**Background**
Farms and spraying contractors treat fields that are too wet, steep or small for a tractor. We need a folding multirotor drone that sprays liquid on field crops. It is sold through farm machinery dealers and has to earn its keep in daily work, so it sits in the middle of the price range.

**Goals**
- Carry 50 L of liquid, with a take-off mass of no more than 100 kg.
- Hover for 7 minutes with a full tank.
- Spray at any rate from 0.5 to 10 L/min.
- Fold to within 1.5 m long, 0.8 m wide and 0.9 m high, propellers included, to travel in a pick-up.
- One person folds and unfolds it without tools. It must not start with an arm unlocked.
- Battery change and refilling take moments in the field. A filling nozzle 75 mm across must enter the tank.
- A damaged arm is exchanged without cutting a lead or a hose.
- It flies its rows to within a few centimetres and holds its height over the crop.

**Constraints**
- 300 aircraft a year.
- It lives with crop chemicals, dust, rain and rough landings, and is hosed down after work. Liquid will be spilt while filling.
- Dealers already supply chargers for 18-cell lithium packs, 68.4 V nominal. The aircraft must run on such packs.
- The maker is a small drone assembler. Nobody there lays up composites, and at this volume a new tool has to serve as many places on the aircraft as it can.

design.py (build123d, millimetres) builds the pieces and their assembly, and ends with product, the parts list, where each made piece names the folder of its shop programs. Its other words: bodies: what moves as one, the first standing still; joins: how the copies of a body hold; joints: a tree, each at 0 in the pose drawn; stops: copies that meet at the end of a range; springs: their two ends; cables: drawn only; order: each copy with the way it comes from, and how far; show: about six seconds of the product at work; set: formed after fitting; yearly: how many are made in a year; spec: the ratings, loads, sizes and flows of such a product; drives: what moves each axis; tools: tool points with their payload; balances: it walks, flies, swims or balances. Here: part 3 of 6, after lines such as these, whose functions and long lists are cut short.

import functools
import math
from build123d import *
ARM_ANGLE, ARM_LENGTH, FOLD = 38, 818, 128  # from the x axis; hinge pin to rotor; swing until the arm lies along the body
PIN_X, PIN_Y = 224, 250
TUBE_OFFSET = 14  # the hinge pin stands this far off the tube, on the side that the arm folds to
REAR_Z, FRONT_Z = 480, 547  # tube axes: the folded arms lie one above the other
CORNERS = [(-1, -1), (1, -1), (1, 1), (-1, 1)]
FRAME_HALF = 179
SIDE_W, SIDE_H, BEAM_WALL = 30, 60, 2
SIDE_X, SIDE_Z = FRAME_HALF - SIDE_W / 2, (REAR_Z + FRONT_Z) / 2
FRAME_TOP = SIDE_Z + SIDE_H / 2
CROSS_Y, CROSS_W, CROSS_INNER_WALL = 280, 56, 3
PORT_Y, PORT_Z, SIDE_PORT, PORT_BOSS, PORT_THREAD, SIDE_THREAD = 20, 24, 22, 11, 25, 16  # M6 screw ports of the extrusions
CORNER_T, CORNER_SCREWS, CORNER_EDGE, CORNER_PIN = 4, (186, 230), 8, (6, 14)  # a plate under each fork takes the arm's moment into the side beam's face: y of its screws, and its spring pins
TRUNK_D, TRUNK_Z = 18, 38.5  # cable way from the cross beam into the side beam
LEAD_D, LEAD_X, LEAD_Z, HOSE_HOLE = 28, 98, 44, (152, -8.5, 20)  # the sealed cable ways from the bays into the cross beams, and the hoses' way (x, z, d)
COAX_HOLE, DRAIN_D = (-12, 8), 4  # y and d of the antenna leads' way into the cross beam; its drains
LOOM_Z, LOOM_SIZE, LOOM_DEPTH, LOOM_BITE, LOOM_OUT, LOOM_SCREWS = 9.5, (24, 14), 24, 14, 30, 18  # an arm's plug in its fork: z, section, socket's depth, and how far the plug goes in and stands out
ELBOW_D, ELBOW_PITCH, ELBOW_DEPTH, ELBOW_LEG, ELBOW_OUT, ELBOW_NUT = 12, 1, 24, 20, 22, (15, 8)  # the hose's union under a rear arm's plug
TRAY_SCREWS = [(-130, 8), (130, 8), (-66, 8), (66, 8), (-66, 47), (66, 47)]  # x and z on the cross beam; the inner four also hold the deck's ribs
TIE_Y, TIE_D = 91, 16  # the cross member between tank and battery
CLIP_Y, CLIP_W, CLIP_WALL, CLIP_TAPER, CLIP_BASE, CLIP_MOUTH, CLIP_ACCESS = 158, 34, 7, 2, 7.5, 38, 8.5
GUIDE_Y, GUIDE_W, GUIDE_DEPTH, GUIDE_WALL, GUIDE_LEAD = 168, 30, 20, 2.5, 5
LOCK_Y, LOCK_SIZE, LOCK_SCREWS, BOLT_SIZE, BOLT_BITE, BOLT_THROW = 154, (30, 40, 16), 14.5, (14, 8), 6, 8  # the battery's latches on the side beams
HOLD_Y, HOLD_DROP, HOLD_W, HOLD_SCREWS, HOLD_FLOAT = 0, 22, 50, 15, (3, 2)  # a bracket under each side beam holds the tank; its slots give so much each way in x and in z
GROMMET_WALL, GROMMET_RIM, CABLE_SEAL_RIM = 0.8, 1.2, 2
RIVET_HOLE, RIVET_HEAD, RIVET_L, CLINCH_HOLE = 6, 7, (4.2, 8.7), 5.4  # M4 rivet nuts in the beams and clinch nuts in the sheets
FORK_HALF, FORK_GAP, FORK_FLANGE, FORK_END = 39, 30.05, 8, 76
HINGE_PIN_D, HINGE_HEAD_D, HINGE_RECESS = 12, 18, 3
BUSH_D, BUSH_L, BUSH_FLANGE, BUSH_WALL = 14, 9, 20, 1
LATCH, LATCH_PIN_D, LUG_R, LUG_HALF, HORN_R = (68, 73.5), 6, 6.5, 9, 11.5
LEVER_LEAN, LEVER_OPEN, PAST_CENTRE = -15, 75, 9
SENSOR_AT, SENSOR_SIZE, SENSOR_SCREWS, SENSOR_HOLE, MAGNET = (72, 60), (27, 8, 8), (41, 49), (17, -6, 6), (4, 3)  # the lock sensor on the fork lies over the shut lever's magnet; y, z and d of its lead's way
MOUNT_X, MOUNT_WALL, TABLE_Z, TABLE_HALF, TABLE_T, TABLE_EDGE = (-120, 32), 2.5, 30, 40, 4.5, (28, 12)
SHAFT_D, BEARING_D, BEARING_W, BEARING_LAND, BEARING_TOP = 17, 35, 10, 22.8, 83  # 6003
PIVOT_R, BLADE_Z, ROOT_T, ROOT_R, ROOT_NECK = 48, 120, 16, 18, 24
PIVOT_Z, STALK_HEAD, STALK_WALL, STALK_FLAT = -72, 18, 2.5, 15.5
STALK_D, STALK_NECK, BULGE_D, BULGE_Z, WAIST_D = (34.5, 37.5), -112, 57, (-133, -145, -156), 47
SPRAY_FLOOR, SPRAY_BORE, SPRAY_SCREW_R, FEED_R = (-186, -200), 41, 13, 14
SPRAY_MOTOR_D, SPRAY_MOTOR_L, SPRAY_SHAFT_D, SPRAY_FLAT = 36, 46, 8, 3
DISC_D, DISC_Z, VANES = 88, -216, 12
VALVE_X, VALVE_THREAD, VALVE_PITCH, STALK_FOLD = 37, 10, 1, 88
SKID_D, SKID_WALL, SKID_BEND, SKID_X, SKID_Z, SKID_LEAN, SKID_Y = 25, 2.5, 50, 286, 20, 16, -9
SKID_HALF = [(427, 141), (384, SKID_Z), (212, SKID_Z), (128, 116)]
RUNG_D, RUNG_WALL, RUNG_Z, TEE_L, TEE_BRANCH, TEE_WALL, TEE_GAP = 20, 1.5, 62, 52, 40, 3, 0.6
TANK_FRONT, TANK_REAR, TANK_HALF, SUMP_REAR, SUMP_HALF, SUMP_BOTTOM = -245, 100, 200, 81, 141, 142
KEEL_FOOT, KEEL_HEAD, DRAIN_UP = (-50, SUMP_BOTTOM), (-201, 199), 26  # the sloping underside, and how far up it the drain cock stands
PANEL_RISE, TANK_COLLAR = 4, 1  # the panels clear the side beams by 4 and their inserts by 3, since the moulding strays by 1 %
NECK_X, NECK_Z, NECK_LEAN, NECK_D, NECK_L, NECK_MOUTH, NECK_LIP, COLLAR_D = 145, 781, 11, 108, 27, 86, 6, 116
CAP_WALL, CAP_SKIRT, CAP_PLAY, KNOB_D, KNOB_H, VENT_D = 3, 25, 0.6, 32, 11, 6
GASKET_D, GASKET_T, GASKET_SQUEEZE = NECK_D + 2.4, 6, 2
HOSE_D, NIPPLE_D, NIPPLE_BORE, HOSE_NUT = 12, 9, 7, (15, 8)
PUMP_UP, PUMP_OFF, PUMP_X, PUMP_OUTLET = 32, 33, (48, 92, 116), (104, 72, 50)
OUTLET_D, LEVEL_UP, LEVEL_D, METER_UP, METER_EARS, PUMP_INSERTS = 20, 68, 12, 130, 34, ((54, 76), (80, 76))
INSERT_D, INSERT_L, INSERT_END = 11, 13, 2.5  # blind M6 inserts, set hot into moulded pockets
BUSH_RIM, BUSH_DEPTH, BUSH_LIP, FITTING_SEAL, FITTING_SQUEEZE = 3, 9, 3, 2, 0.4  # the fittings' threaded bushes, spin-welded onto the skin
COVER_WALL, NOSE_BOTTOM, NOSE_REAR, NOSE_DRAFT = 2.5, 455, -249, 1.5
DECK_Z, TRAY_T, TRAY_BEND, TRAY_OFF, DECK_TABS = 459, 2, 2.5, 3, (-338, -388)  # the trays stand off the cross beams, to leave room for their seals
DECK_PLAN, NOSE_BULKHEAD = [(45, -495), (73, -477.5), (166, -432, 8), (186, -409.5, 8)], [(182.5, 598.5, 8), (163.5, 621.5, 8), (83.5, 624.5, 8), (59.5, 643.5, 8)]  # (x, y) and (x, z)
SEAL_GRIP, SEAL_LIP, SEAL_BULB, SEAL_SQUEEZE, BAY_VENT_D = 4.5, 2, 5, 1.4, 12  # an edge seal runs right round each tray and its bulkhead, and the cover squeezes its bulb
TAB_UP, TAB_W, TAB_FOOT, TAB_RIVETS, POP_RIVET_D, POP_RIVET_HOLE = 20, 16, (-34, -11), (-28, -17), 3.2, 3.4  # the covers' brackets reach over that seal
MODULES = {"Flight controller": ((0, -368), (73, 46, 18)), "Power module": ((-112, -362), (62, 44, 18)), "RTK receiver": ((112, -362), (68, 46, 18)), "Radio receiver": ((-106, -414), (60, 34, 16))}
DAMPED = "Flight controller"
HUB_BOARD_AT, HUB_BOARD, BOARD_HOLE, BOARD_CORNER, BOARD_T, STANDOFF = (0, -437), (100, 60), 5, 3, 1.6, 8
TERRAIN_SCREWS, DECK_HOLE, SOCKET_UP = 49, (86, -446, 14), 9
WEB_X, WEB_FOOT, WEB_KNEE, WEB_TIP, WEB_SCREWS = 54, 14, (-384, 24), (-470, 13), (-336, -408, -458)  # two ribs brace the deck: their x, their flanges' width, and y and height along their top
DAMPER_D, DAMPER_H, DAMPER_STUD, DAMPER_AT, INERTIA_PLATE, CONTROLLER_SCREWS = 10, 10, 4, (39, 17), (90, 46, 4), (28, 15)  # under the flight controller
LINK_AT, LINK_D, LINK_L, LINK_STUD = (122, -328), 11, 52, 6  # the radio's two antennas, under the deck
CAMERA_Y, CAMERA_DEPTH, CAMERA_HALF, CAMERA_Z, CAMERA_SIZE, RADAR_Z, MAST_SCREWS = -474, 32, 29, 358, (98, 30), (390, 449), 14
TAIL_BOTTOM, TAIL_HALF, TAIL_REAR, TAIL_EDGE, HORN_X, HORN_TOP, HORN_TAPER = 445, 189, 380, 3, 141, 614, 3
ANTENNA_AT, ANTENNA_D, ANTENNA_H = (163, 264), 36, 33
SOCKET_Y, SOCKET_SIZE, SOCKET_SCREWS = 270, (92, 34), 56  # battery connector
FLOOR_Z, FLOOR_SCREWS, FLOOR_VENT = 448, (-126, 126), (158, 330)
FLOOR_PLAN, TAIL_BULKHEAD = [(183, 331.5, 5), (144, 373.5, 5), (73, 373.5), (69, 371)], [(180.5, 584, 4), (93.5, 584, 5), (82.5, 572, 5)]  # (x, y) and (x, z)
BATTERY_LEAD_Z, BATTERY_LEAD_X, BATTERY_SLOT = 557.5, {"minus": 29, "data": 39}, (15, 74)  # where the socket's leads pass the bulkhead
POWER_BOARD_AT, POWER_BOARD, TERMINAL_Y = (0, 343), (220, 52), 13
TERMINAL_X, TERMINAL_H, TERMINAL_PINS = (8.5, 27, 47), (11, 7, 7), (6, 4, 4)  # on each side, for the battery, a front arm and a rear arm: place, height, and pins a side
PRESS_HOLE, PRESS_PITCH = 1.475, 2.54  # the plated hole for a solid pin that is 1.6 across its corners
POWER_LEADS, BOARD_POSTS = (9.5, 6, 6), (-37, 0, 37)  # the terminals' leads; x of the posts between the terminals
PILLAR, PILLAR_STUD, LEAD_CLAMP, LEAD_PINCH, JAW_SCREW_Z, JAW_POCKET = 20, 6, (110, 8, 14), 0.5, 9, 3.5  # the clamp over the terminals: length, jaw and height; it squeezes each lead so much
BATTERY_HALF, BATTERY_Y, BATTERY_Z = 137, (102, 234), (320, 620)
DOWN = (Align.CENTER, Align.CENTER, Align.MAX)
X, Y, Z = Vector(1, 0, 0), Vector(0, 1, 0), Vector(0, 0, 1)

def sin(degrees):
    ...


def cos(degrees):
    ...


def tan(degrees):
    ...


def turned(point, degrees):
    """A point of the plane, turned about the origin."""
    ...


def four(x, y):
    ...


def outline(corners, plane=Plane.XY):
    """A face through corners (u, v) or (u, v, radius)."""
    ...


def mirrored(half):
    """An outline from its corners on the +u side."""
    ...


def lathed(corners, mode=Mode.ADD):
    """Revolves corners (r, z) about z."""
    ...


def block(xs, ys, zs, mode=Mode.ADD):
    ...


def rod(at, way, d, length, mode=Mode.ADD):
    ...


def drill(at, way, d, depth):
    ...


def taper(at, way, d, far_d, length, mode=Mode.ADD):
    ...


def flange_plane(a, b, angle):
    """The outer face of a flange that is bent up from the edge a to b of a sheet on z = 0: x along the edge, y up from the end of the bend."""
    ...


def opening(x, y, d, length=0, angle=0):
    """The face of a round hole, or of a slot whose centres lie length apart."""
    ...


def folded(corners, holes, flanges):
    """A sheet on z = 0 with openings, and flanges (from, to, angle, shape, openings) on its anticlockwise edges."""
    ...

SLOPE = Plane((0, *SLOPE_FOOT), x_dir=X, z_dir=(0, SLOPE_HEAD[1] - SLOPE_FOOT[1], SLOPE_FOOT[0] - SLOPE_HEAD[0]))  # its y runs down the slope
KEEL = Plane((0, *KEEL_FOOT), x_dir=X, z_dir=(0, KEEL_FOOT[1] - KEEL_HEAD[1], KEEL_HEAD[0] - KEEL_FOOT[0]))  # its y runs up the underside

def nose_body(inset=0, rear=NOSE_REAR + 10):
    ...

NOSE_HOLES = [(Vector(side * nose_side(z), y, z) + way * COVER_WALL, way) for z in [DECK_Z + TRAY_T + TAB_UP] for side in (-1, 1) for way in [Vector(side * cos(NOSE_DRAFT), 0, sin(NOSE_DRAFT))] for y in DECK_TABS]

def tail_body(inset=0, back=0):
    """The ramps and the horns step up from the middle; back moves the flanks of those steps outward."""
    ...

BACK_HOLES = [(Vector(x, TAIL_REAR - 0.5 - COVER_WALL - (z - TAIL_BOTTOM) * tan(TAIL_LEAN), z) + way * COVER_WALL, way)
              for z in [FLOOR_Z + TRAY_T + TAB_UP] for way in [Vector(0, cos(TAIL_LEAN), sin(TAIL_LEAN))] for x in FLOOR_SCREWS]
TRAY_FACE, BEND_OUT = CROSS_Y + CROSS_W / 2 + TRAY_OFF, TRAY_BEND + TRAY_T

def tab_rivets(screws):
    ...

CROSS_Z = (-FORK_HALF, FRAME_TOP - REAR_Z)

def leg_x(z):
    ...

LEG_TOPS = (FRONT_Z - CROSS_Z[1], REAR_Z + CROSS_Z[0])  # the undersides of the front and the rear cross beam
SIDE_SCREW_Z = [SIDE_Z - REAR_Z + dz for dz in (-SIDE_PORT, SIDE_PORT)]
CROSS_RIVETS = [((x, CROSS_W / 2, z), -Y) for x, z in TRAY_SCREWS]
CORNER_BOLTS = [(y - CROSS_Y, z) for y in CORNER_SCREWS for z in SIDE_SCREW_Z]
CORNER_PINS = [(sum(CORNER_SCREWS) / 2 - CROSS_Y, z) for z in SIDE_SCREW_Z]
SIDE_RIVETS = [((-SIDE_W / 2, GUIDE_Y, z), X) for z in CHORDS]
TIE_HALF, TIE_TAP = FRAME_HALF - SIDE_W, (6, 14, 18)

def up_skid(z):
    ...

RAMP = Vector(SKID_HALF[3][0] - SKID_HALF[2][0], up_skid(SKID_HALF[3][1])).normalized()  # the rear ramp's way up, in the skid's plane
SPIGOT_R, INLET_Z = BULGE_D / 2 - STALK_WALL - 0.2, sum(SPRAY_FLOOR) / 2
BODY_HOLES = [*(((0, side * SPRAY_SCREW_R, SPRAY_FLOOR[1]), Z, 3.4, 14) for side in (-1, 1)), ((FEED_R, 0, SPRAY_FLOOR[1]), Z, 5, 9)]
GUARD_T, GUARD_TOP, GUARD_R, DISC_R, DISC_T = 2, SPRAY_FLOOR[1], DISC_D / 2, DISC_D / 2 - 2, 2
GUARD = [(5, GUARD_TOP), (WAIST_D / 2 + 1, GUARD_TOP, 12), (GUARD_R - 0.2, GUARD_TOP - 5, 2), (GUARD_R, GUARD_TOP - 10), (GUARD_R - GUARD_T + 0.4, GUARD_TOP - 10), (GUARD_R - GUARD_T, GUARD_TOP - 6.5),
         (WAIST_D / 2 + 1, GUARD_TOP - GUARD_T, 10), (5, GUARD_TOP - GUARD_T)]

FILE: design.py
def make_disc_guard():
    with BuildPart() as guard:
        lathed(GUARD)
        for (x, y, _), _, d, _ in BODY_HOLES:
            drill((x, y, GUARD_TOP), -Z, d, 3)
    return guard.part


DISC_HUB = DISC_Z + 10


def make_spray_disc():
    with BuildPart() as disc:
        taper((0, 0, DISC_Z), Z, 2 * DISC_R - 0.2, 2 * DISC_R, DISC_T)
        taper((0, 0, DISC_Z + DISC_T), Z, 13.4, 13, DISC_HUB - DISC_Z - DISC_T)
        with BuildSketch(Plane.XY.offset(DISC_Z + DISC_T)):
            with PolarLocations(30, VANES):
                SlotOverall(21, 1.6, rotation=20)
        extrude(amount=3, taper=2)
        with BuildSketch(Plane.XY.offset(DISC_Z)):
            Circle(SPRAY_SHAFT_D / 2 + 0.03)
            with Locations((SPRAY_FLAT + 0.03, 0)):
                Rectangle(3, 10, align=(Align.MIN, Align.CENTER), mode=Mode.SUBTRACT)
        extrude(amount=12, mode=Mode.SUBTRACT)
    return disc.part


def make_atomizer_motor():
    with BuildPart() as case:
        rod((0, 0, SPRAY_FLOOR[0]), Z, SPRAY_MOTOR_D, SPRAY_MOTOR_L)
        chamfer(case.edges().filter_by(GeomType.CIRCLE), 1)
        drill((0, 0, SPRAY_FLOOR[0]), Z, SPRAY_SHAFT_D + 0.06, SPRAY_MOTOR_L - 3)
        drill((0, 0, SPRAY_FLOOR[0] + 8), Z, 18, SPRAY_MOTOR_L - 16)
        for side in (-1, 1):
            drill((0, side * SPRAY_SCREW_R, SPRAY_FLOOR[0]), Z, 3, 6)
    return case.part


def make_atomizer_rotor():
    with BuildPart() as rotor:
        rod((0, 0, DISC_Z + 0.2), Z, SPRAY_SHAFT_D, SPRAY_FLOOR[0] + SPRAY_MOTOR_L - 4 - DISC_Z)
        rod((0, 0, SPRAY_FLOOR[0] + 8.05), Z, 17, SPRAY_MOTOR_L - 16.1)
        block((SPRAY_FLAT, 5), (-5, 5), (DISC_Z, DISC_HUB), Mode.SUBTRACT)
        drill((0, 0, DISC_Z), Z, 5, 12)
    return rotor.part


VALVE_TOP, VALVE_D = INLET_Z + 44, 18


def hose_nut(end, way):
    """The nut that clamps a hose on its nipple, from the nipple's end inward."""
    with BuildSketch(Plane(end, z_dir=way), mode=Mode.PRIVATE) as hexagon:
        RegularPolygon(HOSE_NUT[0] / 2, 6)
    extrude(hexagon.sketch, HOSE_NUT[1])


def make_drip_valve():
    """It has a command of its own. Held open, it lets the tank's head flood the pump; pulsed, it doses less than the 1.2 L/min which that head drives, down to a tenth; shut, it stops the spray while the disc runs on."""
    with BuildPart() as valve:
        rod((WAIST_D / 2 - 6, 0, INLET_Z), X, VALVE_THREAD, 6)
        rod((WAIST_D / 2, 0, INLET_Z), X, 13, VALVE_X - WAIST_D / 2)
        rod((VALVE_X, 0, INLET_Z - 6), Z, VALVE_D, 32)
        rod((VALVE_X, 0, INLET_Z), Z, NIPPLE_D, VALVE_TOP - INLET_Z)
        hose_nut((VALVE_X, 0, VALVE_TOP), -Z)
        drill((VALVE_X, 0, INLET_Z - 2), Z, NIPPLE_BORE, 50)
        drill((VALVE_X, 0, INLET_Z), -X, 5, 30)
    return valve.part


# ---- Trays, boards and bought units in the nose and the tail

def board_holes(centre, size, posts=()):
    return [(centre[0] + x, centre[1] + y) for x, y in four(size[0] / 2 - BOARD_HOLE, size[1] / 2 - BOARD_HOLE) + [(x, 0) for x in posts]]


def module_holes(name):
    return four(*CONTROLLER_SCREWS) if name == DAMPED else [(side * (MODULES[name][1][0] / 2 - 8), 0) for side in (-1, 1)]


def on_flange(a, b, angle, z, holes):
    """Openings (point of the product, then their size) as they lie on a flange of a tray whose underside is at z."""
    return [(*tuple(flange_plane(a, b, angle).to_local_coords(Vector(at) - Z * z))[:2], *size) for at, *size in holes]


def bulkhead(way, z, beam_z, half, corners, more=()):
    """The flange that is screwed to a cross beam and fills the cover's section; way is -1 in the nose and 1 in the tail."""
    a, b = ((side * way * half, way * (TRAY_FACE + BEND_OUT)) for side in (-1, 1))
    holes = [*(((x, way * TRAY_FACE, beam_z + way * up), 4.6) for x, up in TRAY_SCREWS), *(((side * LEAD_X, way * TRAY_FACE, beam_z + way * LEAD_Z), LEAD_D) for side in (-1, 1)), *more]
    return a, b, 90, [(half + x, up - z - BEND_OUT, radius) for x, up, radius in mirrored(corners)], on_flange(a, b, 90, z, holes)


def tab_edge(up):
    """A point of the bracket's edge whose flange lies on the cover's wall."""
    return -BEND_OUT - up * tan(NOSE_DRAFT), up


TAB_OUTLINE = [*((x, BEND_OUT) for x in TAB_FOOT), tab_edge(TAB_UP - TAB_W / 2), tab_edge(TAB_UP + TAB_W / 2), (TAB_FOOT[1] - 3, TAB_UP + TAB_W / 2, 5), (TAB_FOOT[0], BEND_OUT + 7, 5)]
TAB_FLANGES = [(*TAB_OUTLINE[:2], 90, WEB_FOOT, [(x - TAB_FOOT[0], WEB_FOOT / 2, POP_RIVET_HOLE) for x in TAB_RIVETS]), (*TAB_OUTLINE[2:4], 90, WEB_FOOT, [(TAB_W / 2 - BEND_OUT * tan(NOSE_DRAFT), WEB_FOOT / 2, CLINCH_HOLE)])]


def make_cover_bracket():
    return folded(TAB_OUTLINE, [], TAB_FLANGES)


WEB_HOLE_X, DECK_EDGE, DECK_VENT = TRAY_SCREWS[-1][0], DECK_PLAN[-1][0], (-DECK_HOLE[0], DECK_HOLE[1])
DECK_OUTLINE = mirrored([*DECK_PLAN, (DECK_EDGE, -TRAY_FACE - BEND_OUT)])
DECK_HOLES = [*((centre[0] + x, centre[1] + y, 3.4) for name, (centre, _) in MODULES.items() for x, y in (four(*DAMPER_AT) if name == DAMPED else module_holes(name))),
              *((x, y, 3.4) for x, y in board_holes(HUB_BOARD_AT, HUB_BOARD)), *((side * TERRAIN_SCREWS, MODULES["Flight controller"][0][1], 3.4) for side in (-1, 1)),
              *((side * MAST_SCREWS, CAMERA_Y, 4.6) for side in (-1, 1)), DECK_HOLE, (*DECK_VENT, BAY_VENT_D), *((at.X, at.Y, POP_RIVET_HOLE) for at in tab_rivets(NOSE_HOLES)),
              *((side * WEB_HOLE_X, y, 4.6) for side in (-1, 1) for y in WEB_SCREWS), *((side * LINK_AT[0], LINK_AT[1], LINK_STUD + 0.4) for side in (-1, 1))]
DECK_FLANGES = [bulkhead(-1, DECK_Z, FRONT_Z, DECK_EDGE, NOSE_BULKHEAD)]


@functools.cache
def make_avionics_deck():
    """Its bulkhead shuts the back of the nose against what is spilt at the fillers."""
    return folded(DECK_OUTLINE, DECK_HOLES, DECK_FLANGES)


def rib_sheet(side):
    """The outline, holes and flanges of the deck's rib on that side (-1 left): x runs along the aircraft, y up from the deck, and the flanges point outward."""
    back, low, up = -TRAY_FACE - TRAY_T - BEND_OUT, BEND_OUT, WEB_HOLE_X - WEB_X - BEND_OUT
    heights = [FRONT_Z - z - DECK_Z - TRAY_T for _, z in TRAY_SCREWS[3::2]]
    corners = [(WEB_TIP[0], low), (back - 6, low), (back, low + 6), (back, max(heights) + 12), (back - 8, max(heights) + 12, 5), (*WEB_KNEE, 30), (*WEB_TIP, 3)]
    flanges = [(corners[0], corners[1], [(y - WEB_TIP[0], up, CLINCH_HOLE) for y in WEB_SCREWS]), (corners[2], corners[3], [(z - low - 6, up, 4.6) for z in heights])]
    if side > 0:
        return corners, [], [(a, b, 90, WEB_FOOT, holes) for a, b, holes in flanges]
    return ([(-x, *rest) for x, *rest in corners[::-1]], [],
            [((-b[0], b[1]), (-a[0], a[1]), 90, WEB_FOOT, [(math.dist(a, b) - u, v, d) for u, v, d in holes]) for a, b, holes in flanges])


def make_deck_rib_left():
    return folded(*rib_sheet(-1))


def make_deck_rib_right():
    return folded(*rib_sheet(1))


def make_damper():
    """A gel bobbin with a stud on top and a tapped plate below."""
    with BuildPart() as damper:
        lathed([(1.5, 0), (DAMPER_D / 2, 0), (DAMPER_D / 2, DAMPER_H), (1.5, DAMPER_H), (1.5, DAMPER_H + DAMPER_STUD), (0, DAMPER_H + DAMPER_STUD), (0, 4), (1.5, 4)])
    return damper.part


def inertia_outline():
    return outline([(*corner, 4) for corner in four(INERTIA_PLATE[0] / 2, INERTIA_PLATE[1] / 2)])


def make_inertia_plate():
    """With it the flight controller rides at 15 Hz upright and 7 Hz sideways, under the rotors' 22 to 42 Hz and their blades' 44 to 83."""
    with BuildPart() as plate:
        extrude(inertia_outline(), INERTIA_PLATE[2])
        for x, y in module_holes(DAMPED):
            drill((x, y, 0), Z, 3.4, INERTIA_PLATE[2])
        for x, y in four(*DAMPER_AT):
            drill((x, y, 0), Z, 3, INERTIA_PLATE[2])
    return plate.part


def make_link_antenna():
    """z = 0 lies under the deck."""
    with BuildPart() as antenna:
        lathed([(0, -LINK_L), (LINK_D / 2 - 1, -LINK_L, 3), (LINK_D / 2, 0), (LINK_STUD / 2, 0), (LINK_STUD / 2, 8), (0, 8)])
    return antenna.part


FLOOR_EDGE = FLOOR_PLAN[0][0]
FLOOR_OUTLINE = mirrored([(FLOOR_EDGE, TRAY_FACE + BEND_OUT), *FLOOR_PLAN])
FLOOR_HOLES = [*((x, y, 3.4) for x, y in board_holes(POWER_BOARD_AT, POWER_BOARD, BOARD_POSTS)), (*FLOOR_VENT, BAY_VENT_D), *((at.X, at.Y, POP_RIVET_HOLE) for at in tab_rivets(BACK_HOLES))]
FLOOR_FLANGES = [bulkhead(1, FLOOR_Z, REAR_Z, FLOOR_EDGE, TAIL_BULKHEAD, [((0, TRAY_FACE, BATTERY_LEAD_Z), *BATTERY_SLOT)])]


@functools.cache
def make_tail_floor():
    return folded(FLOOR_OUTLINE, FLOOR_HOLES, FLOOR_FLANGES)


def edge_seal(way, z, tray, plan, corners, cover_body):
    """It grips the whole edge of a tray and its bulkhead; its bulb is drawn free, so it reaches into the cover's wall."""
    near, far, low, high, half = TRAY_FACE - SEAL_LIP, TRAY_FACE + TRAY_T + SEAL_LIP, z - SEAL_LIP, z + TRAY_T + SEAL_LIP, plan[0][0]
    section = [(near, 700), (near, low, BEND_OUT + SEAL_LIP), (550, low), (550, high), (far, high, TRAY_BEND - SEAL_LIP), (far, 700)]
    with BuildPart() as seal:
        extrude(outline([(way * y, *rest) for y, *rest in section], Plane.YZ), 250, both=True)
        add(cover_body(COVER_WALL - SEAL_SQUEEZE), mode=Mode.INTERSECT)
        for plane, edge in ((Plane.XY.offset(z), [(half, way * CROSS_Y), *plan]), (Plane.XZ.offset(-way * TRAY_FACE), [(half, z - 20), (half, z + BEND_OUT), *corners])):
            with BuildSketch(plane):
                add(outline(mirrored([corner[:2] for corner in edge])))
                offset(amount=-SEAL_GRIP, kind=Kind.INTERSECTION)
            extrude(amount=BEND_OUT + 1, both=True, mode=Mode.SUBTRACT)
        add(Pos(0, 0, z) * tray, mode=Mode.SUBTRACT)
    return seal.part


def make_nose_seal():
    return edge_seal(-1, DECK_Z, make_avionics_deck(), DECK_PLAN[::-1], NOSE_BULKHEAD, nose_body)


def make_tail_seal():
    """Its bulb runs past the housing's steps without bulging into their flanks."""
    return edge_seal(1, FLOOR_Z, make_tail_floor(), FLOOR_PLAN, TAIL_BULKHEAD, functools.partial(tail_body, back=SEAL_SQUEEZE - 0.2))


MAST_EDGE, MAST_HALF = CAMERA_HALF - TRAY_BEND, CAMERA_DEPTH / 2 - 1
MAST_SIDE_Z = (CAMERA_Z + CAMERA_SIZE[1] / 2 + 8, RADAR_Z[0] + 14, RADAR_Z[1] - 14)
MAST_OUTLINE, MAST_HOLES = [(MAST_EDGE, -MAST_HALF), (MAST_EDGE, MAST_HALF), (4, MAST_HALF, 5), (4, -MAST_HALF, 5)], [(MAST_SCREWS, 0, CLINCH_HOLE)]
MAST_FLANGES = [(*MAST_OUTLINE[:2], 90, DECK_Z - BEND_OUT - MAST_SIDE_Z[0] + 7, [(MAST_HALF, DECK_Z - BEND_OUT - z, 4.5) for z in MAST_SIDE_Z])]


def make_camera_bracket():
    return folded(MAST_OUTLINE, MAST_HOLES, MAST_FLANGES)


def bare_board(size, thickness, posts=()):
    with BuildPart() as board:
        with BuildSketch():
            RectangleRounded(*size, BOARD_CORNER)
            with Locations(*board_holes((0, 0), size, posts)):
                Circle(1.6, mode=Mode.SUBTRACT)
        extrude(amount=thickness)
    return board.part


def make_power_board():
    with BuildPart() as board:
        add(bare_board(POWER_BOARD, BOARD_T, BOARD_POSTS))
        with BuildSketch():
            for x, pins in zip(TERMINAL_X, TERMINAL_PINS):
                with Locations(four(x, TERMINAL_Y)):
                    with GridLocations(PRESS_PITCH, PRESS_PITCH, pins, pins):
                        Circle(PRESS_HOLE / 2)
        extrude(amount=BOARD_T, mode=Mode.SUBTRACT)
    return board.part


def clamp_ways():
    """The leads' grooves and the screws' holes, which the clamp and its jaws share."""
    with BuildPart() as ways:
        for x, d in zip(TERMINAL_X, POWER_LEADS):
            for at in four(x, TERMINAL_Y):
                rod(at, Z, d - LEAD_PINCH, LEAD_CLAMP[2])
        for x in BOARD_POSTS:
            rod((x, -30, JAW_SCREW_Z), Y, 4.5, 60)
    return ways.part


def make_lead_clamp():
    """It stands on two pillars, so that the leads' weight and shaking go into the floor and not into the terminals' pins."""
    length, _, height = LEAD_CLAMP
    with BuildPart() as clamp:
        block((-length / 2, length / 2), (-TERMINAL_Y, TERMINAL_Y), (0, height))
        with BuildSketch():
            with Locations([(side * sum(TERMINAL_X[:2]) / 2, 0) for side in (-1, 1)]):
                RectangleRounded(24, 11, 3)
        extrude(amount=height, mode=Mode.SUBTRACT)
        add(clamp_ways(), mode=Mode.SUBTRACT)
        for x in BOARD_POSTS[::2]:
            drill((x, 0, 0), Z, 3.4, height)
            drill((x, 0, 3), Z, 6.5, height)
    return clamp.part


def make_clamp_jaw():
    """Its pockets take the screws' heads or their nuts."""
    length, thick, height = LEAD_CLAMP
    with BuildPart() as jaw:
        extrude(outline(mirrored([(length / 2, TERMINAL_Y), (length / 2, TERMINAL_Y + thick, 3)])), height)
        add(clamp_ways(), mode=Mode.SUBTRACT)
        with BuildSketch(Plane.XZ.offset(-TERMINAL_Y - thick)):
            with Locations([(x, JAW_SCREW_Z) for x in BOARD_POSTS]):
                RegularPolygon(3.7, 6, major_radius=False)
        extrude(amount=JAW_POCKET, mode=Mode.SUBTRACT)
    return jaw.part


def make_hub_board():
    return bare_board(HUB_BOARD, BOARD_T)


def make_module(name):
    """A cased unit with a row of keyed sockets on each long side."""
    length, width, height = MODULES[name][1]
    with BuildPart() as case:
        with BuildSketch():
            RectangleRounded(length, width, 4)
        extrude(amount=height)
        chamfer(case.faces().sort_by(Axis.Z)[-1].edges(), 1.2)
        for x in (-16, 0, 16):
            for side in (-1, 1):
                block((x - 6, x + 6), (side * width / 2, side * (width / 2 - 3)), (SOCKET_UP - 3.5, SOCKET_UP + 3.5), Mode.SUBTRACT)
        for x, y in module_holes(name):
            drill((x, y, 0), Z, 3, 7)
    return case.part


def make_terrain_radar():
    """z = 0 lies under the deck."""
    with BuildPart() as radar:
        with BuildSketch(Plane.XY.offset(-2.5)):
            RectangleRounded(2 * TERRAIN_SCREWS + 14, 62, 8)
        extrude(amount=-15, taper=6)
        for side in (-1, 1):
            rod((side * TERRAIN_SCREWS, 0, 0), -Z, 10, 3)
            drill((side * TERRAIN_SCREWS, 0, 0), -Z, 3, 8)
    return radar.part


def make_obstacle_radar():
    with BuildPart() as radar:
        block((-CAMERA_HALF, CAMERA_HALF), (-CAMERA_DEPTH / 2, CAMERA_DEPTH / 2), RADAR_Z)
        fillet(radar.edges().filter_by(Axis.X), 4)
        for z in MAST_SIDE_Z[1:]:
            for side in (-1, 1):
                drill((side * CAMERA_HALF, 0, z), X * -side, 4, 8)
    return radar.part


CAMERA_FACE, CAMERA_EYES = Plane((0, -CAMERA_DEPTH / 2, CAMERA_Z), x_dir=X, z_dir=-Y), (-32, 32)


def make_camera():
    with BuildPart() as camera:
        with BuildSketch(CAMERA_FACE):
            RectangleRounded(*CAMERA_SIZE, 12)
        extrude(amount=-CAMERA_DEPTH)
        chamfer(camera.faces().sort_by(Axis.Y)[0].edges(), 2)
        block((-CAMERA_HALF, CAMERA_HALF), (-10, 10), (CAMERA_Z, RADAR_Z[0] - 1))
        rod(CAMERA_FACE.origin, -Y, 20, 4)
        taper(CAMERA_FACE.origin - Y * 4, Y, 15, 9, 3, Mode.SUBTRACT)
        for x in CAMERA_EYES:
            drill(CAMERA_FACE.origin + X * x, Y, 13, 3)
        for side in (-1, 1):
            drill((side * CAMERA_HALF, 0, MAST_SIDE_Z[0]), X * -side, 4, 8)
    return camera.part


def make_camera_lamp():
    with BuildPart() as lens:
        lathed([(0, -3), (6.5, -3), (6.5, 0), (3.5, 1.5, 4), (0, 1.5)])
    return lens.part


def make_antenna():
    r = ANTENNA_D / 2
    with BuildPart() as antenna:
        lathed([(0, -12), (5, -12), (5, 0), (r + 1, 0), (r, 3), (r - 1.5, ANTENNA_H, 5), (0, ANTENNA_H)])
    return antenna.part


SOCKET_SLOPE = Plane((0, 238, 549), x_dir=X, z_dir=(0, -40, 66))  # 1 over the tail's deck
PLUG_HALF, PLUG_Y, PLUG_Z = 38, (SOCKET_Y, SOCKET_Y + 10), FRAME_TOP + 8


def make_battery_socket():
    with BuildPart() as shell:
        with BuildSketch(Plane.XY.offset(FRAME_TOP)):
            with Locations((0, SOCKET_Y)):
                RectangleRounded(*SOCKET_SIZE, 6)
        extrude(amount=40)
        split(bisect_by=SOCKET_SLOPE, keep=Keep.BOTTOM)
        with BuildSketch(Plane.XY.offset(FRAME_TOP)):
            with Locations((0, CROSS_Y)):
                SlotCenterToCenter(2 * SOCKET_SCREWS, 14)
        extrude(amount=4)
        block((-PLUG_HALF - 2, PLUG_HALF + 2), (SOCKET_Y - 13, PLUG_Y[1] + 0.3), (PLUG_Z - 2, 600), Mode.SUBTRACT)
        for side in (-1, 1):
            drill((side * SOCKET_SCREWS, CROSS_Y, FRAME_TOP), Z, 6.6, 5)
    return shell.part


def make_socket_seal():
    """A collar round the socket, which the tail housing's roof squeezes."""
    roof = SOCKET_SLOPE.offset(-COVER_WALL - 0.86)
    with BuildPart() as seal:
        with BuildSketch(Plane.XY.offset(FRAME_TOP)):
            with Locations((0, SOCKET_Y)):
                RectangleRounded(SOCKET_SIZE[0] + 12, SOCKET_SIZE[1] + 12, 12)
                RectangleRounded(SOCKET_SIZE[0] - 0.4, SOCKET_SIZE[1] - 0.4, 5.8, mode=Mode.SUBTRACT)
        extrude(amount=45)
        split(bisect_by=roof.offset(1.2), keep=Keep.BOTTOM)
        split(bisect_by=roof.offset(-3.5), keep=Keep.TOP)
    return seal.part


def make_battery_contacts():
    with BuildPart() as contacts:
        block((-PLUG_HALF - 2, PLUG_HALF + 2), (SOCKET_Y - 13, PLUG_Y[0]), (PLUG_Z - 2, 567))
        fillet(contacts.faces().sort_by(Axis.Z)[-1].edges(), 2)
        with BuildSketch(Plane.XY.offset(567)):
            with Locations((0, PLUG_Y[0] - 2)):
                with GridLocations(7, 1, 10, 1):
                    Rectangle(2, 8)
        extrude(amount=-8, mode=Mode.SUBTRACT)
    return contacts.part


LOCK_FOOT, BOLT_Z, BOLT_END, THUMB_X = 3, 5, 4, (-9, -3)
BOLT_TIP, LOCK_LEDGE = BATTERY_HALF - BOLT_BITE - SIDE_X, FRAME_TOP + BOLT_Z - 0.3


def make_battery():
    """It slides down the guides; the plug under its overhanging head enters the socket, and the latches spring into the pockets in its flanks."""
    (front, rear), (bottom, top), floor = BATTERY_Y, BATTERY_Z, TIE_HALF - GUIDE_DEPTH - 0.5
    with BuildPart() as pack:
        block((-BATTERY_HALF, BATTERY_HALF), BATTERY_Y, BATTERY_Z)
        fillet(pack.edges(), 10)
        block((-52, 52), (rear - 20, PLUG_Y[1] + 6), (top - 32, top - 4))
        chamfer(pack.edges().filter_by(Axis.X).group_by(Axis.Y)[-1].sort_by(Axis.Z)[-1], 14)
        extrude(outline([(PLUG_Y[0], top - 30), (PLUG_Y[0], PLUG_Z + 4), (PLUG_Y[0] + 2.5, PLUG_Z), (PLUG_Y[1] - 2.5, PLUG_Z), (PLUG_Y[1], PLUG_Z + 4), (PLUG_Y[1], top - 30)], Plane.YZ), PLUG_HALF, both=True)
        for side in (-1, 1):
            seat = [(floor, FRAME_TOP - GUIDE_LEAD - 0.5), (floor + GUIDE_LEAD + 0.35, FRAME_TOP - 0.15), (150, FRAME_TOP - 0.15), (150, bottom), (floor - 5, bottom), (floor, bottom + 15)]
            extrude(outline([(side * x, z) for x, z in seat], Plane.XZ.offset(-GUIDE_Y)), GUIDE_W / 2 + 0.2, both=True, mode=Mode.SUBTRACT)
            block((side * (SIDE_X + BOLT_TIP - 1), side * 150), (LOCK_Y - BOLT_SIZE[0] / 2 - 1, LOCK_Y + BOLT_SIZE[0] / 2 + 1), (LOCK_LEDGE, LOCK_LEDGE + BOLT_SIZE[1] + 2), Mode.SUBTRACT)
        block((-65, 65), (front + 26, rear - 26), (top - 30, top), Mode.SUBTRACT)  # the well under the handle
        block((-65, 65), (GUIDE_Y - 11, GUIDE_Y + 11), (top - 10, top))
        rod((95, GUIDE_Y, top), Z, 16, 1.5)  # power button
    return pack.part


def make_battery_latch():
    """z = 0 lies on the side beam, x points outward."""
    (length, width, height), (wide, high) = LOCK_SIZE, BOLT_SIZE
    with BuildPart() as case:
        with BuildSketch():
            RectangleRounded(length, width, 3)
        extrude(amount=LOCK_FOOT)
        block((-length / 2, length / 2), (-wide / 2 - 2.5, wide / 2 + 2.5), (0, height))
        block((-length / 2, BOLT_END + BOLT_THROW), (-wide / 2 - 0.05, wide / 2 + 0.05), (BOLT_Z - 0.05, BOLT_Z + high + 0.05), Mode.SUBTRACT)
        block((THUMB_X[0], THUMB_X[1] + BOLT_THROW), (-3.2, 3.2), (BOLT_Z, height), Mode.SUBTRACT)
        for side in (-1, 1):
            drill((0, side * LOCK_SCREWS, 0), Z, 4.5, LOCK_FOOT)
    return case.part


def make_battery_bolt():
    """The descending battery pushes its bevel back; its thumb slide draws it, and stays drawn until it is nudged."""
    (wide, high), top = BOLT_SIZE, LOCK_SIZE[2] + 0.3
    with BuildPart() as bolt:
        extrude(outline([(BOLT_TIP, BOLT_Z), (BOLT_END, BOLT_Z), (BOLT_END, BOLT_Z + high), (BOLT_TIP + high - 1, BOLT_Z + high), (BOLT_TIP, BOLT_Z + 1)], Plane.XZ), wide / 2, both=True)
        block(THUMB_X, (-3, 3), (BOLT_Z + high, top))
        extrude(outline([(THUMB_X[0] - 3, top), (THUMB_X[1] + 5, top), (THUMB_X[1] + 5, top + 2), (THUMB_X[0] + 1, top + 7, 1), (THUMB_X[0] - 3, top + 7, 1)], Plane.XZ), wide / 2 + 1, both=True)
    return bolt.part


def make_hose_clip():
    """Under the side beam, it keeps a hose and two leads out of the battery's way."""
    centre = Vector(HOSE_HOLE[0] - SIDE_X, -14, REAR_Z + HOSE_HOLE[1] - SIDE_Z + SIDE_H / 2)
    with BuildPart() as clip:
        block((centre.X - 2, 5), (centre.Y, 5), (-LOCK_FOOT, 0))
        rod(centre, Y, -2 * centre.Z - 0.6, 8)
        drill(centre - Y, Y, HOSE_HOLE[2] - 0.6, 21)
        drill((0, 0, 0), -Z, 4.5, LOCK_FOOT)
    return clip.part


HOLD_EDGE = SIDE_X - SUMP_HALF - PANEL_RISE - TANK_COLLAR - BEND_OUT
HOLD_OUTLINE = [(HOLD_EDGE, -HOLD_W / 2), (HOLD_EDGE, HOLD_W / 2), (-11, HOLD_W / 2, 5), (-11, -HOLD_W / 2, 5)]
HOLD_HOLES = [(0, side * HOLD_SCREWS, 4.5, 2 * HOLD_FLOAT[0]) for side in (-1, 1)]
HOLD_FLANGES = [(*HOLD_OUTLINE[:2], 90, HOLD_DROP + 7, [(HOLD_W / 2, HOLD_DROP - BEND_OUT, 6.6, 2 * HOLD_FLOAT[1], 90)])]


def make_tank_bracket():
    """It is slid up to the flank and screwed tight once the tank's shoulders rest on the beams."""
    return folded(HOLD_OUTLINE, HOLD_HOLES, HOLD_FLANGES)


# ---- Bought units on the tank, in the slope's frame

TANK_THREAD, FITTING_PITCH = 11, 1.5  # how far an insert's thread runs under the tank's skin
FITTING_FACE = BUSH_LIP + FITTING_SEAL - FITTING_SQUEEZE


def make_tank_nut():
    """A blind M6 insert; its collar stands proud of the skin, so that the screw clamps metal on metal. Its knurl and grooves are left off."""
    r, collar = INSERT_D / 2, TANK_COLLAR
    with BuildPart() as nut:
        lathed([(0, -INSERT_L), (r, -INSERT_L, INSERT_END), (r, 0), (r + 3, 0), (r + 3, collar - 0.8), (r + 1, collar), (3, collar), (3, -TANK_THREAD), (0, -TANK_THREAD)])
    return nut.part


def make_tank_bush(d):
    """Its flange is welded to the skin and seats a fitting's seal, so that nothing depends on the wall's thickness."""
    r = d / 2
    with BuildPart() as bush:
        lathed([(r, -BUSH_DEPTH), (r + BUSH_RIM - 0.5, -BUSH_DEPTH), (r + BUSH_RIM, 0.5 - BUSH_DEPTH), (r + BUSH_RIM, 0), (r + 9, 0), (r + 8, BUSH_LIP), (r, BUSH_LIP)])
    return bush.part


def make_outlet():
    """A banjo tee. Its hollow screw carries the strainer, and is undone from outside to clean the mesh, once the cock has drained the tank."""
    r = OUTLET_D / 2
    with BuildPart() as outlet:
        lathed([(0, -38), (r - 1.5, -38), (r - 1.5, -BUSH_DEPTH), (r, 1 - BUSH_DEPTH), (r, FITTING_FACE), (16, FITTING_FACE), (16, 8), (12, 9), (12, PUMP_OFF + 8), (0, PUMP_OFF + 8)])
        with BuildSketch(Plane.XY.offset(PUMP_OFF + 8)):
            RegularPolygon(11, 6, major_radius=False)
        extrude(amount=7)
        rod((-22, 0, PUMP_OFF), X, NIPPLE_D, 44)
        for side in (-1, 1):
            hose_nut((side * 22, 0, PUMP_OFF), X * -side)
        drill((0, 0, -36), Z, 14, PUMP_OFF + 41)
        drill((-22, 0, PUMP_OFF), X, NIPPLE_BORE, 44)
        for z in range(-30, -BUSH_DEPTH, 6):
            block((-12, 12), (-5, 5), (z - 2, z + 2), Mode.SUBTRACT)
    return outlet.part


def make_level_switch():
    r = LEVEL_D / 2
    with BuildPart() as switch:
        lathed([(0, -30), (r - 1.5, -30, 2), (r - 1.5, -BUSH_DEPTH), (r, 1 - BUSH_DEPTH), (r, FITTING_FACE), (11, FITTING_FACE), (11, 7), (4, 7), (4, 14), (0, 14)])
        with BuildSketch(Plane.XY.offset(7)):
            RegularPolygon(8.5, 6, major_radius=False)
        extrude(amount=5)
    return switch.part


def make_drain_cock():
    """Drawn shut. A loose hose is pushed on its tail before it is opened."""
    r = OUTLET_D / 2
    with BuildPart() as cock:
        lathed([(0, -BUSH_DEPTH), (r - 1.5, -BUSH_DEPTH), (r, 1 - BUSH_DEPTH), (r, FITTING_FACE), (16, FITTING_FACE), (16, 9), (12, 9), (12, 28), (6.5, 28), (6.5, 46), (0, 46)])
        rod((11, 0, 18), X, 8, 6)
        block((16, 19), (-6, 24), (14, 22))
        drill((0, 0, -BUSH_DEPTH), Z, 13, 18)
        drill((0, 0, 46), -Z, 10, 20)
    return cock.part


PUMP_LEAD = (60, PUMP_UP, PUMP_OFF + 28)


def make_pump(side):
    """The liquid enters along the axis, through the canned rotor, and leaves the volute up the slope."""
    start, volute, end = PUMP_X
    axis = lambda x: Vector(side * x, -PUMP_UP, PUMP_OFF)
    outlet = Vector(side * PUMP_OUTLET[0], -PUMP_OUTLET[1], PUMP_OUTLET[2])
    with BuildPart() as pump:
        rod(axis(volute), X * side, 58, end - volute)
        fillet(pump.edges().filter_by(GeomType.CIRCLE), 4)
        rod(axis(start), X * side, 48, volute - start + 1)
        rod(axis(start - 12), X * side, NIPPLE_D, 13)
        block((side * start, side * (volute - 4)), (-PUMP_INSERTS[0][1] - 8, 10 - PUMP_UP), (1, 4))
        block((side * start, side * (volute - 4)), (-10 - PUMP_UP, 10 - PUMP_UP), (4, 14))
        rod(outlet + Y * 10, Y, 19, PUMP_OUTLET[1] - PUMP_UP - 10)
        rod(outlet, Y, NIPPLE_D, 11)
        hose_nut(axis(start - 12), X * side)
        hose_nut(outlet, Y)
        rod((side * PUMP_LEAD[0], -PUMP_LEAD[1], PUMP_LEAD[2]), -Z, 9, 8)
        drill(axis(start - 12), X * side, NIPPLE_BORE, 20)
        drill(axis(start + 4), X * side, 20.06, volute - start + 4)
        drill(axis(volute + 6), X * side, 48, 12)
        drill(outlet, Y, NIPPLE_BORE, PUMP_OUTLET[1] - PUMP_UP)
        for x, up in PUMP_INSERTS:
            drill((side * x, -up, 0), Z, 6.6, 5)
    return pump.part


def make_pump_impeller():
    """Along z from the pump's inboard end."""
    start, volute, _ = PUMP_X
    with BuildPart() as impeller:
        rod((0, 0, 4.05), Z, 20, volute - start + 2)
        rod((0, 0, volute - start + 6.05), Z, 42, 1.5)
        drill((0, 0, 0), Z, 8, 60)
        with BuildSketch(Plane.XY.offset(volute - start + 7)):
            with PolarLocations(13.5, 6):
                Rectangle(14, 1.6, rotation=25)
        extrude(amount=10)
    return impeller.part


METER_HALF, METER_PORT, METER_OFF = 40, 12, 17


def make_flow_meter():
    """Two channels, each in at the lower nipple of its side and out at the upper."""
    with BuildPart() as meter:
        block((-28, 28), (-25, 25), (1, 30))
        fillet(meter.edges().filter_by(Axis.Z), 5)
        with BuildSketch(Plane.XY.offset(1)):
            SlotCenterToCenter(2 * METER_EARS, 14, rotation=90)
        extrude(amount=3)
        for y in (-METER_PORT, METER_PORT):
            rod((-METER_HALF, y, METER_OFF), X, NIPPLE_D, 2 * METER_HALF)
        for side in (-1, 1):
            drill((side * 14, -METER_PORT - 4, METER_OFF), Y, 9, 2 * METER_PORT + 8)
            drill((0, side * METER_EARS, 0), Z, 6.6, 5)
            for y in (-METER_PORT, METER_PORT):
                hose_nut((side * METER_HALF, y, METER_OFF), X * -side)
                drill((side * METER_HALF, y, METER_OFF), X * -side, NIPPLE_BORE, METER_HALF - 14)
    return meter.part


# ---- Standard parts

def make_ring(bore, outside, thickness):
    with BuildPart() as ring:
        lathed([(bore / 2, 0), (outside / 2, 0), (outside / 2, thickness), (bore / 2, thickness)])
    return ring.part


def make_grommet(hole, panel):
    """Its rim stands on z = 0; its sleeve is squeezed in the hole, and its lip springs out behind the panel."""
    r, wall = hole / 2, GROMMET_WALL
    with BuildPart() as grommet:
        lathed([(r - wall, -panel - 1.5), (r - 0.2, -panel - 1.5), (r + wall / 2.5, -panel - 0.3), (r + wall / 5, -panel), (r + wall / 5, 0), (r + 1.5, 0), (r + 1.5, GROMMET_RIM, 0.5), (r - wall, GROMMET_RIM, 0.5)])
    return grommet.part

def make_cable_seal(hole, panel, leads=(), length=0):
    """A split grommet that closes on each lead (x, y, d), round or so much longer. Its rim stands on z = 0, and the hole squeezes its rubber by about an eighth."""
    sleeve = round(1.07 * hole + 0.4, 1)
    with BuildPart() as seal:
        for z, high, grow in ((0, CABLE_SEAL_RIM, 2), (0, -panel - 1.5, 0), (-panel, -1.2, 0.6)):
            extrude(Pos(0, 0, z) * opening(0, 0, sleeve + grow, length), high)
        for x, y, d in leads:
            drill((x, y, CABLE_SEAL_RIM), -Z, d, panel + 5)
    return seal.part


def make_bay_vent():
    """Its membrane lets air through, for the barometer and against condensation, and no liquid; its cap stands on z = 0."""
    r = BAY_VENT_D / 2
    with BuildPart() as vent:
        lathed([(0, 2), (r - 2, 2), (r - 2, -TRAY_T - 2), (r - 0.2, -TRAY_T - 2), (r + 0.5, -TRAY_T), (r + 0.15, -TRAY_T), (r + 0.15, 0), (r + 2, 0), (r + 2, 5, 1), (0, 5)])
        for way in (X, Y):
            drill(Z * 3.4 - way * BAY_VENT_D, way, 1.6 + way.X / 5, 2 * BAY_VENT_D)
    return vent.part


def make_vent_valve():
    """A duckbill: it lets air in as the tank empties, and no liquid out."""
    r = VENT_D / 2
    with BuildPart() as valve:
        lathed([(0, -12), (0.8, -12), (r - 0.2, -CAP_WALL - 2), (r + 0.6, -CAP_WALL - 0.3), (r + 0.25, -CAP_WALL), (r + 0.25, 0), (r + 1.5, 0), (r + 1.1, 0.8), (r - 1.2, 0.8), (r - 1.2, -CAP_WALL - 2), (0, -11)])
    return valve.part


def make_disc_spring(bore, outside, thickness, height):
    """Drawn free, so it reaches into what it presses on."""
    with BuildPart() as spring:
        lathed([(outside / 2, 0), (outside / 2, thickness), (bore / 2, height), (bore / 2, height - thickness)])
    return spring.part


def rivet_fold(r, panel):
    """The collar that a rivet nut's neck folds into behind its panel."""
    return [(r, -panel - 1.2), (1.35 * r, -panel - 1.2), (1.35 * r, -panel), (r, -panel)]


def make_rivet_nut(spacer=0):
    """M4, as set, with its head sunk flush, or standing as a spacer."""
    r, head, (start, end) = RIVET_HOLE / 2, RIVET_HEAD / 2, RIVET_L
    crown = [(r, 0), (r + 2, 0), (r + 2, spacer)] if spacer else [(r, r - head), (head, 0)]
    with BuildPart() as nut:
        lathed([(2, -end), (r - 0.4, -end), (r, 0.4 - end), *rivet_fold(r, BEAM_WALL), *crown, (2.35, spacer), (2.35, -start), (2, -start)])
    return nut.part


def make_pop_rivet():
    """As set in two sheets."""
    r, grip = POP_RIVET_D / 2, 2 * TRAY_T
    with BuildPart() as rivet:
        lathed([(0, -grip - 3), (r, -grip - 3), *rivet_fold(r, grip), (r, 0), (2 * r, 0), (2 * r, 0.4), (1, 1.2), (1, -1), (0, -1)])
    return rivet.part


def make_clinch_nut():
    with BuildPart() as nut:
        lathed([(2, -0.9), (CLINCH_HOLE / 2, -0.9), (CLINCH_HOLE / 2, 0), (3.95, 0), (3.95, 2), (2, 2)])
    return nut.part


def make_cap_gasket():
    return make_ring(NECK_MOUTH, GASKET_D, GASKET_T)


def make_screw(name):
    """ISO 4762 cap screws, ISO 7380 button heads and pan-head thread-forming screws, by their names."""
    kind, size = name.split()
    d, length = (float(v) for v in size.lstrip("M").split("x"))
    r = d / 2
    with BuildPart() as screw:
        if kind == "TAPPING":
            head, high = 0.95 * d, 0.83 * d
            lathed([(0, -length), (0.4, -length), (r, 0.8 * d - length), (r, 0), (head, 0), (head, 0.55 * high), (0.62 * d, high), (0, high)])
            for size in ((d, 0.8), (0.8, d)):
                with Locations((0, 0, high)):
                    Box(*size, high / 2, align=DOWN, mode=Mode.SUBTRACT)
        else:
            head, high, key = {"ISO4762": {4: (3.5, 4, 3), 5: (4.25, 5, 4), 6: (5, 6, 5)}, "ISO7380": {3: (2.85, 1.65, 2), 4: (3.8, 2.2, 2.5), 5: (4.75, 2.75, 3), 6: (5.25, 3.3, 4), 8: (7, 4.4, 5)}}[kind][d]
            crown = [(head, high - 0.1 * d), (head - 0.1 * d, high)] if kind == "ISO4762" else [(head, 0.15 * high), (0.78 * head, 0.68 * high), (0.64 * key, high)]
            lathed([(0, -length), (r - 0.1 * d, -length), (r, 0.1 * d - length), (r, 0), (head, 0), *crown, (0, high)])
            with BuildSketch(Plane.XY.offset(high)):
                RegularPolygon(key / 2, 6, major_radius=False)
            extrude(amount=-0.55 * high, mode=Mode.SUBTRACT)
    return screw.part


def make_nut(d, flats, hexagon, height):
    with BuildPart() as nut:
        with BuildSketch():
            RegularPolygon(flats / 2, 6, major_radius=False)
        extrude(amount=hexagon)
        rod((0, 0, 0), Z, flats - 0.6, height)
        drill((0, 0, 0), Z, d, height)
    return nut.part


def make_dowel(d, length, bore=0):
    with BuildPart() as dowel:
        rod((0, 0, 0), Z, d, length)
        chamfer(dowel.edges().filter_by(GeomType.CIRCLE), d / (20 if bore else 10))
        if bore:
            drill((0, 0, 0), Z, bore, length)
    return dowel.part


def make_spring_pin(d, length):
    with BuildPart() as pin:
        Cylinder(d / 2, length)
        chamfer(pin.edges().filter_by(GeomType.CIRCLE), d / 10)
        Cylinder(0.3 * d, length, mode=Mode.SUBTRACT)
        block((-0.3, 0.3), (-d, 0), (-length, length), Mode.SUBTRACT)
    return pin.part


def make_hinge_bush():
    r, bore = BUSH_D / 2, HINGE_PIN_D / 2
    with BuildPart() as bush:
        lathed([(bore, BUSH_WALL - BUSH_L), (r - 0.2, BUSH_WALL - BUSH_L), (r, BUSH_WALL - BUSH_L + 0.6), (r, 0), (BUSH_FLANGE / 2, 0), (BUSH_FLANGE / 2, BUSH_WALL - 0.5), (BUSH_FLANGE / 2 - 1, BUSH_WALL), (bore, BUSH_WALL, 0.9)])
    return bush.part


def make_standoff(height, stud=0):
    """Tapped through, or with a stud below."""
    with BuildPart() as standoff:
        with BuildSketch():
            RegularPolygon(2.75, 6, major_radius=False, rotation=30)
        extrude(amount=height)
        drill((0, 0, height), -Z, 3, stud or height)
        if stud:
            rod((0, 0, 0), -Z, 3, stud)
    return standoff.part


# ---- Where each copy stands

def at(point, z=Z, x=None):
    return Location(Plane(point, x_dir=x, z_dir=z))


def each(frames, *places):
    return [frame * place for frame in frames for place in places]


def spot(frame, *point):
    return (frame * Pos(*point)).position


def way_of(frame, way):
    return spot(frame, way) - frame.position


def on_plates(*points):
    """Frames at each corner, looking outward, at points (out from the cross beam's end, its y, its z)."""
    return [beam * at((side * (FRAME_HALF + out), y, z), X * side, Y) for beam, side in ENDS for out, y, z in points]


HERE, SIDES = Location(), (-1, 1)
FORKS = [at((sx * PIN_X, sy * PIN_Y, REAR_Z if sy > 0 else FRONT_Z), Z * sx * sy, X * sx) for sx, sy in CORNERS]
PINS, HINGES = [Pos(fork.position) for fork in FORKS], each(FORKS, Rot(0, 0, ARM_ANGLE))
LEVERS = each(HINGES, Pos(*LATCH) * Rot(0, 0, LEVER_LEAN))
PODS = [at(spot(hinge, ARM_LENGTH, TUBE_OFFSET), Z, way_of(hinge, X)) for hinge in HINGES]
HUBS = each(PODS, Rot(0, 0, 90))
PIVOTS = each(HUBS, Pos(PIVOT_R, 0), Rot(0, 0, 180) * Pos(PIVOT_R, 0))
CCW_BLADES, CW_BLADES = each(PIVOTS[0:2] + PIVOTS[4:6], Pos(0, 0, BLADE_Z)), each(PIVOTS[2:4] + PIVOTS[6:8], Pos(0, 0, BLADE_Z))
ATOMIZERS = each(PODS[2:], Pos(0, 0, PIVOT_Z))
CROSS_BEAMS = [Pos(0, -CROSS_Y, FRONT_Z) * Rot(180, 0, 0), Pos(0, CROSS_Y, REAR_Z)]
SIDE_BEAMS = [at((side * SIDE_X, 0, SIDE_Z), Z * side, X * side) for side in SIDES]
ENDS = [(CROSS_BEAMS[sy > 0], sx) for sx, sy in CORNERS]
PLATES = [beam * at((side * (FRAME_HALF + CORNER_T / 2) - CORNER_T / 2, 0, 0), X, Y) for beam, side in ENDS]
HOLDS = [at((side * SIDE_X, HOLD_Y, FRAME_TOP - SIDE_H), -Z, X * -side) for side in SIDES]
CLIPS = [at((sx * (PIN_X + TUBE_OFFSET), -sy * CLIP_Y, fork.position.Z), Z * -sy, X * sx) for (sx, sy), fork in zip(CORNERS, FORKS)]
GUIDES = [at((side * TIE_HALF, GUIDE_Y, SIDE_Z), X * -side, Y * -side) for side in SIDES]
LOCKS = [at((side * SIDE_X, LOCK_Y, FRAME_TOP), Z, X * side) for side in SIDES]
HOSE_CLIPS = [at((side * SIDE_X, LOCK_Y + LOCK_SCREWS, FRAME_TOP - SIDE_H), Z, X * side) for side in SIDES]
LEGS = [at((sx * leg_x(LEG_TOPS[sy > 0]), sy * CROSS_Y, LEG_TOPS[sy > 0]), Z, X * sx) for sx, sy in CORNERS]
SKIDS = [at((side * SKID_X, 0, SKID_Z), (cos(SKID_LEAN), 0, side * sin(SKID_LEAN)), Y) for side in SIDES]
RUNG_Y = SKID_HALF[2][0] + up_skid(RUNG_Z) * RAMP.X / RAMP.Y
RAMPS = [way_of(SKIDS[sx > 0], Vector(sy * RAMP.X, RAMP.Y)) for sx, sy in CORNERS]
TEES = [at((sx * leg_x(RUNG_Z), SKID_Y + sy * RUNG_Y, RUNG_Z), ramp.cross(X * -sx), ramp) for (sx, sy), ramp in zip(CORNERS, RAMPS)]
DECK, FLOOR, MAST, BACK = Pos(0, 0, DECK_Z), Pos(0, 0, FLOOR_Z), Pos(0, CAMERA_Y, 0), Location(SLOPE)
DRAIN = Location(KEEL) * Pos(0, DRAIN_UP)
BOARD_Z = TRAY_T + STANDOFF
POSTS = [*each([DECK], *(Pos(p) for p in board_holes(HUB_BOARD_AT, HUB_BOARD))), *each([FLOOR], *(Pos(p) for p in board_holes(POWER_BOARD_AT, POWER_BOARD)))]
MIDDLE_POSTS = [FLOOR * Pos(POWER_BOARD_AT) * Pos(x, 0) for x in BOARD_POSTS]
PILLARS = each(MIDDLE_POSTS[::2], Pos(0, 0, BOARD_Z + BOARD_T))
CLAMP = FLOOR * Pos(*POWER_BOARD_AT, BOARD_Z + BOARD_T + PILLAR)
JAW_FLOOR = TERMINAL_Y + LEAD_CLAMP[1] - JAW_POCKET
UNITS = {name: DECK * Pos(*centre, TRAY_T + (DAMPER_H + INERTIA_PLATE[2]) * (name == DAMPED)) for name, (centre, _) in MODULES.items()}
TERRAIN = DECK * Pos(MODULES["Flight controller"][0])
INERTIA = UNITS[DAMPED] * Pos(0, 0, -INERTIA_PLATE[2])
DAMPERS = each([INERTIA], *(Pos(x, y, -DAMPER_H) for x, y in four(*DAMPER_AT)))
ENTRY = CROSS_W / 2 + TRAY_OFF + TRAY_T  # from a cross beam's middle to the inside of its bulkhead
# The leads (x outward, z, d) in the seals through which they leave the tail and the nose, the battery's socket and the deck
TAIL_LEADS = {"front plus": (-4, 7.5, 6), "front minus": (4, 7.5, 6), "rear plus": (-4, 0, 6), "rear minus": (4, 0, 6), "pump": (-7.5, -7, 4), "sensor": (0, -9, 3), "service": (7.5, -7, 4)}
NOSE_LEADS = {"front signal": (-4, 4, 4), "coax": (4, 4, 3), "rear signal": (-4, -4, 4), "service": (4, -4, 4)}
SOCKET_LEADS = [*((side * x, 0, POWER_LEADS[0]) for side in SIDES for x in (TERMINAL_X[0], BATTERY_LEAD_X["minus"])), (-BATTERY_LEAD_X["data"], 0, 3)]
DECK_LEADS = [(*turned((3.5, 0), 240 - 120 * n), 3) for n in range(3)]
WEB_FEET = [DECK * Pos(side * WEB_HOLE_X, y) for side in SIDES for y in WEB_SCREWS]
LINKS = [DECK * Pos(side * LINK_AT[0], LINK_AT[1]) for side in SIDES]
ANTENNAS = [Pos(side * ANTENNA_AT[0], ANTENNA_AT[1], HORN_TOP) for side in SIDES]
BEARINGS = each(PODS, Pos(0, 0, TABLE_Z), Pos(0, 0, BEARING_TOP - BEARING_W))
EDGE_UNDER = TABLE_Z - TABLE_EDGE[1]
MASTS = [DECK * MAST * at((0, 0, 0), -Z, X * side) for side in SIDES]

PLACES = {
    "Cross beam": CROSS_BEAMS,
    "Side beam": SIDE_BEAMS,
    "Cross rivet nut": each(CROSS_BEAMS, *(at(mouth, -way) for mouth, way in CROSS_RIVETS)),
    "Side rivet nut": each(SIDE_BEAMS, *(at(mouth, -way) for mouth, way in SIDE_RIVETS)),
    "Frame screw": each(CROSS_BEAMS, *(at((side * SIDE_X, CROSS_INNER_WALL - CROSS_W / 2, z), Y) for side in SIDES for z in SIDE_SCREW_Z)),
    "Trunk grommet": [at((side * LEAD_X, -CROSS_Y - ENTRY, FRONT_Z - LEAD_Z), -Y, X if side > 0 else Z) for side in SIDES],
    "Corner grommet": each(CROSS_BEAMS, *(at((side * SIDE_X, -CROSS_W / 2, TRUNK_Z), -Y) for side in SIDES)),
    "Beam grommet": each(CROSS_BEAMS, *(at((side * LEAD_X, CROSS_W / 2, LEAD_Z), Y) for side in SIDES)),
    "Lead grommet": [at((side * LEAD_X, CROSS_Y + ENTRY, REAR_Z + LEAD_Z), Y, -X) for side in SIDES],
    "Battery grommet": [at((0, CROSS_Y + ENTRY, BATTERY_LEAD_Z), Y, -X)],
    "Coax grommet": each(CROSS_BEAMS[1:], *(Pos(side * SIDE_X, COAX_HOLE[0], CROSS_Z[1]) for side in SIDES)),
    "Hose grommet": each(CROSS_BEAMS[1:], *(at((side * HOSE_HOLE[0], -CROSS_W / 2, HOSE_HOLE[1]), -Y) for side in SIDES)),
    "Deck grommet": [DECK * Pos(*DECK_HOLE[:2], TRAY_T)],
    "Tie bar": [Pos(0, TIE_Y, SIDE_Z - SIDE_PORT)],
    "Tie screw": [at((side * FRAME_HALF, TIE_Y, SIDE_Z - SIDE_PORT), X * side) for side in SIDES],
    "Corner plate": PLATES,
    "Corner pin": on_plates(*((CORNER_T - CORNER_PIN[1] / 2, y, z) for y, z in CORNER_PINS)),
    "Corner screw": on_plates(*((CORNER_T, y, z) for y, z in CORNER_BOLTS[:2] + CORNER_BOLTS[3:])),
    "Fork tie screw": on_plates((CORNER_T + FORK_FLANGE, *CORNER_BOLTS[2])),
    "Loom socket": on_plates((0, 0, LOOM_Z)),
    "Loom socket screw": on_plates(*((CORNER_T, side * LOOM_SCREWS, LOOM_Z) for side in SIDES)),
    "Loom plug": on_plates((0, 0, LOOM_Z)),
    "Hose elbow": on_plates((0, 0, HOSE_HOLE[1]))[2:],
    "Elbow nut": on_plates(*((out, 0, HOSE_HOLE[1]) for out in (CORNER_T, ELBOW_OUT - ELBOW_NUT[1])))[4:],
    "Plate blank": on_plates((CORNER_T, 0, HOSE_HOLE[1]))[:2],
    "Sensor grommet": on_plates((CORNER_T, *SENSOR_HOLE[:2])),
    "Hinge fork": FORKS,
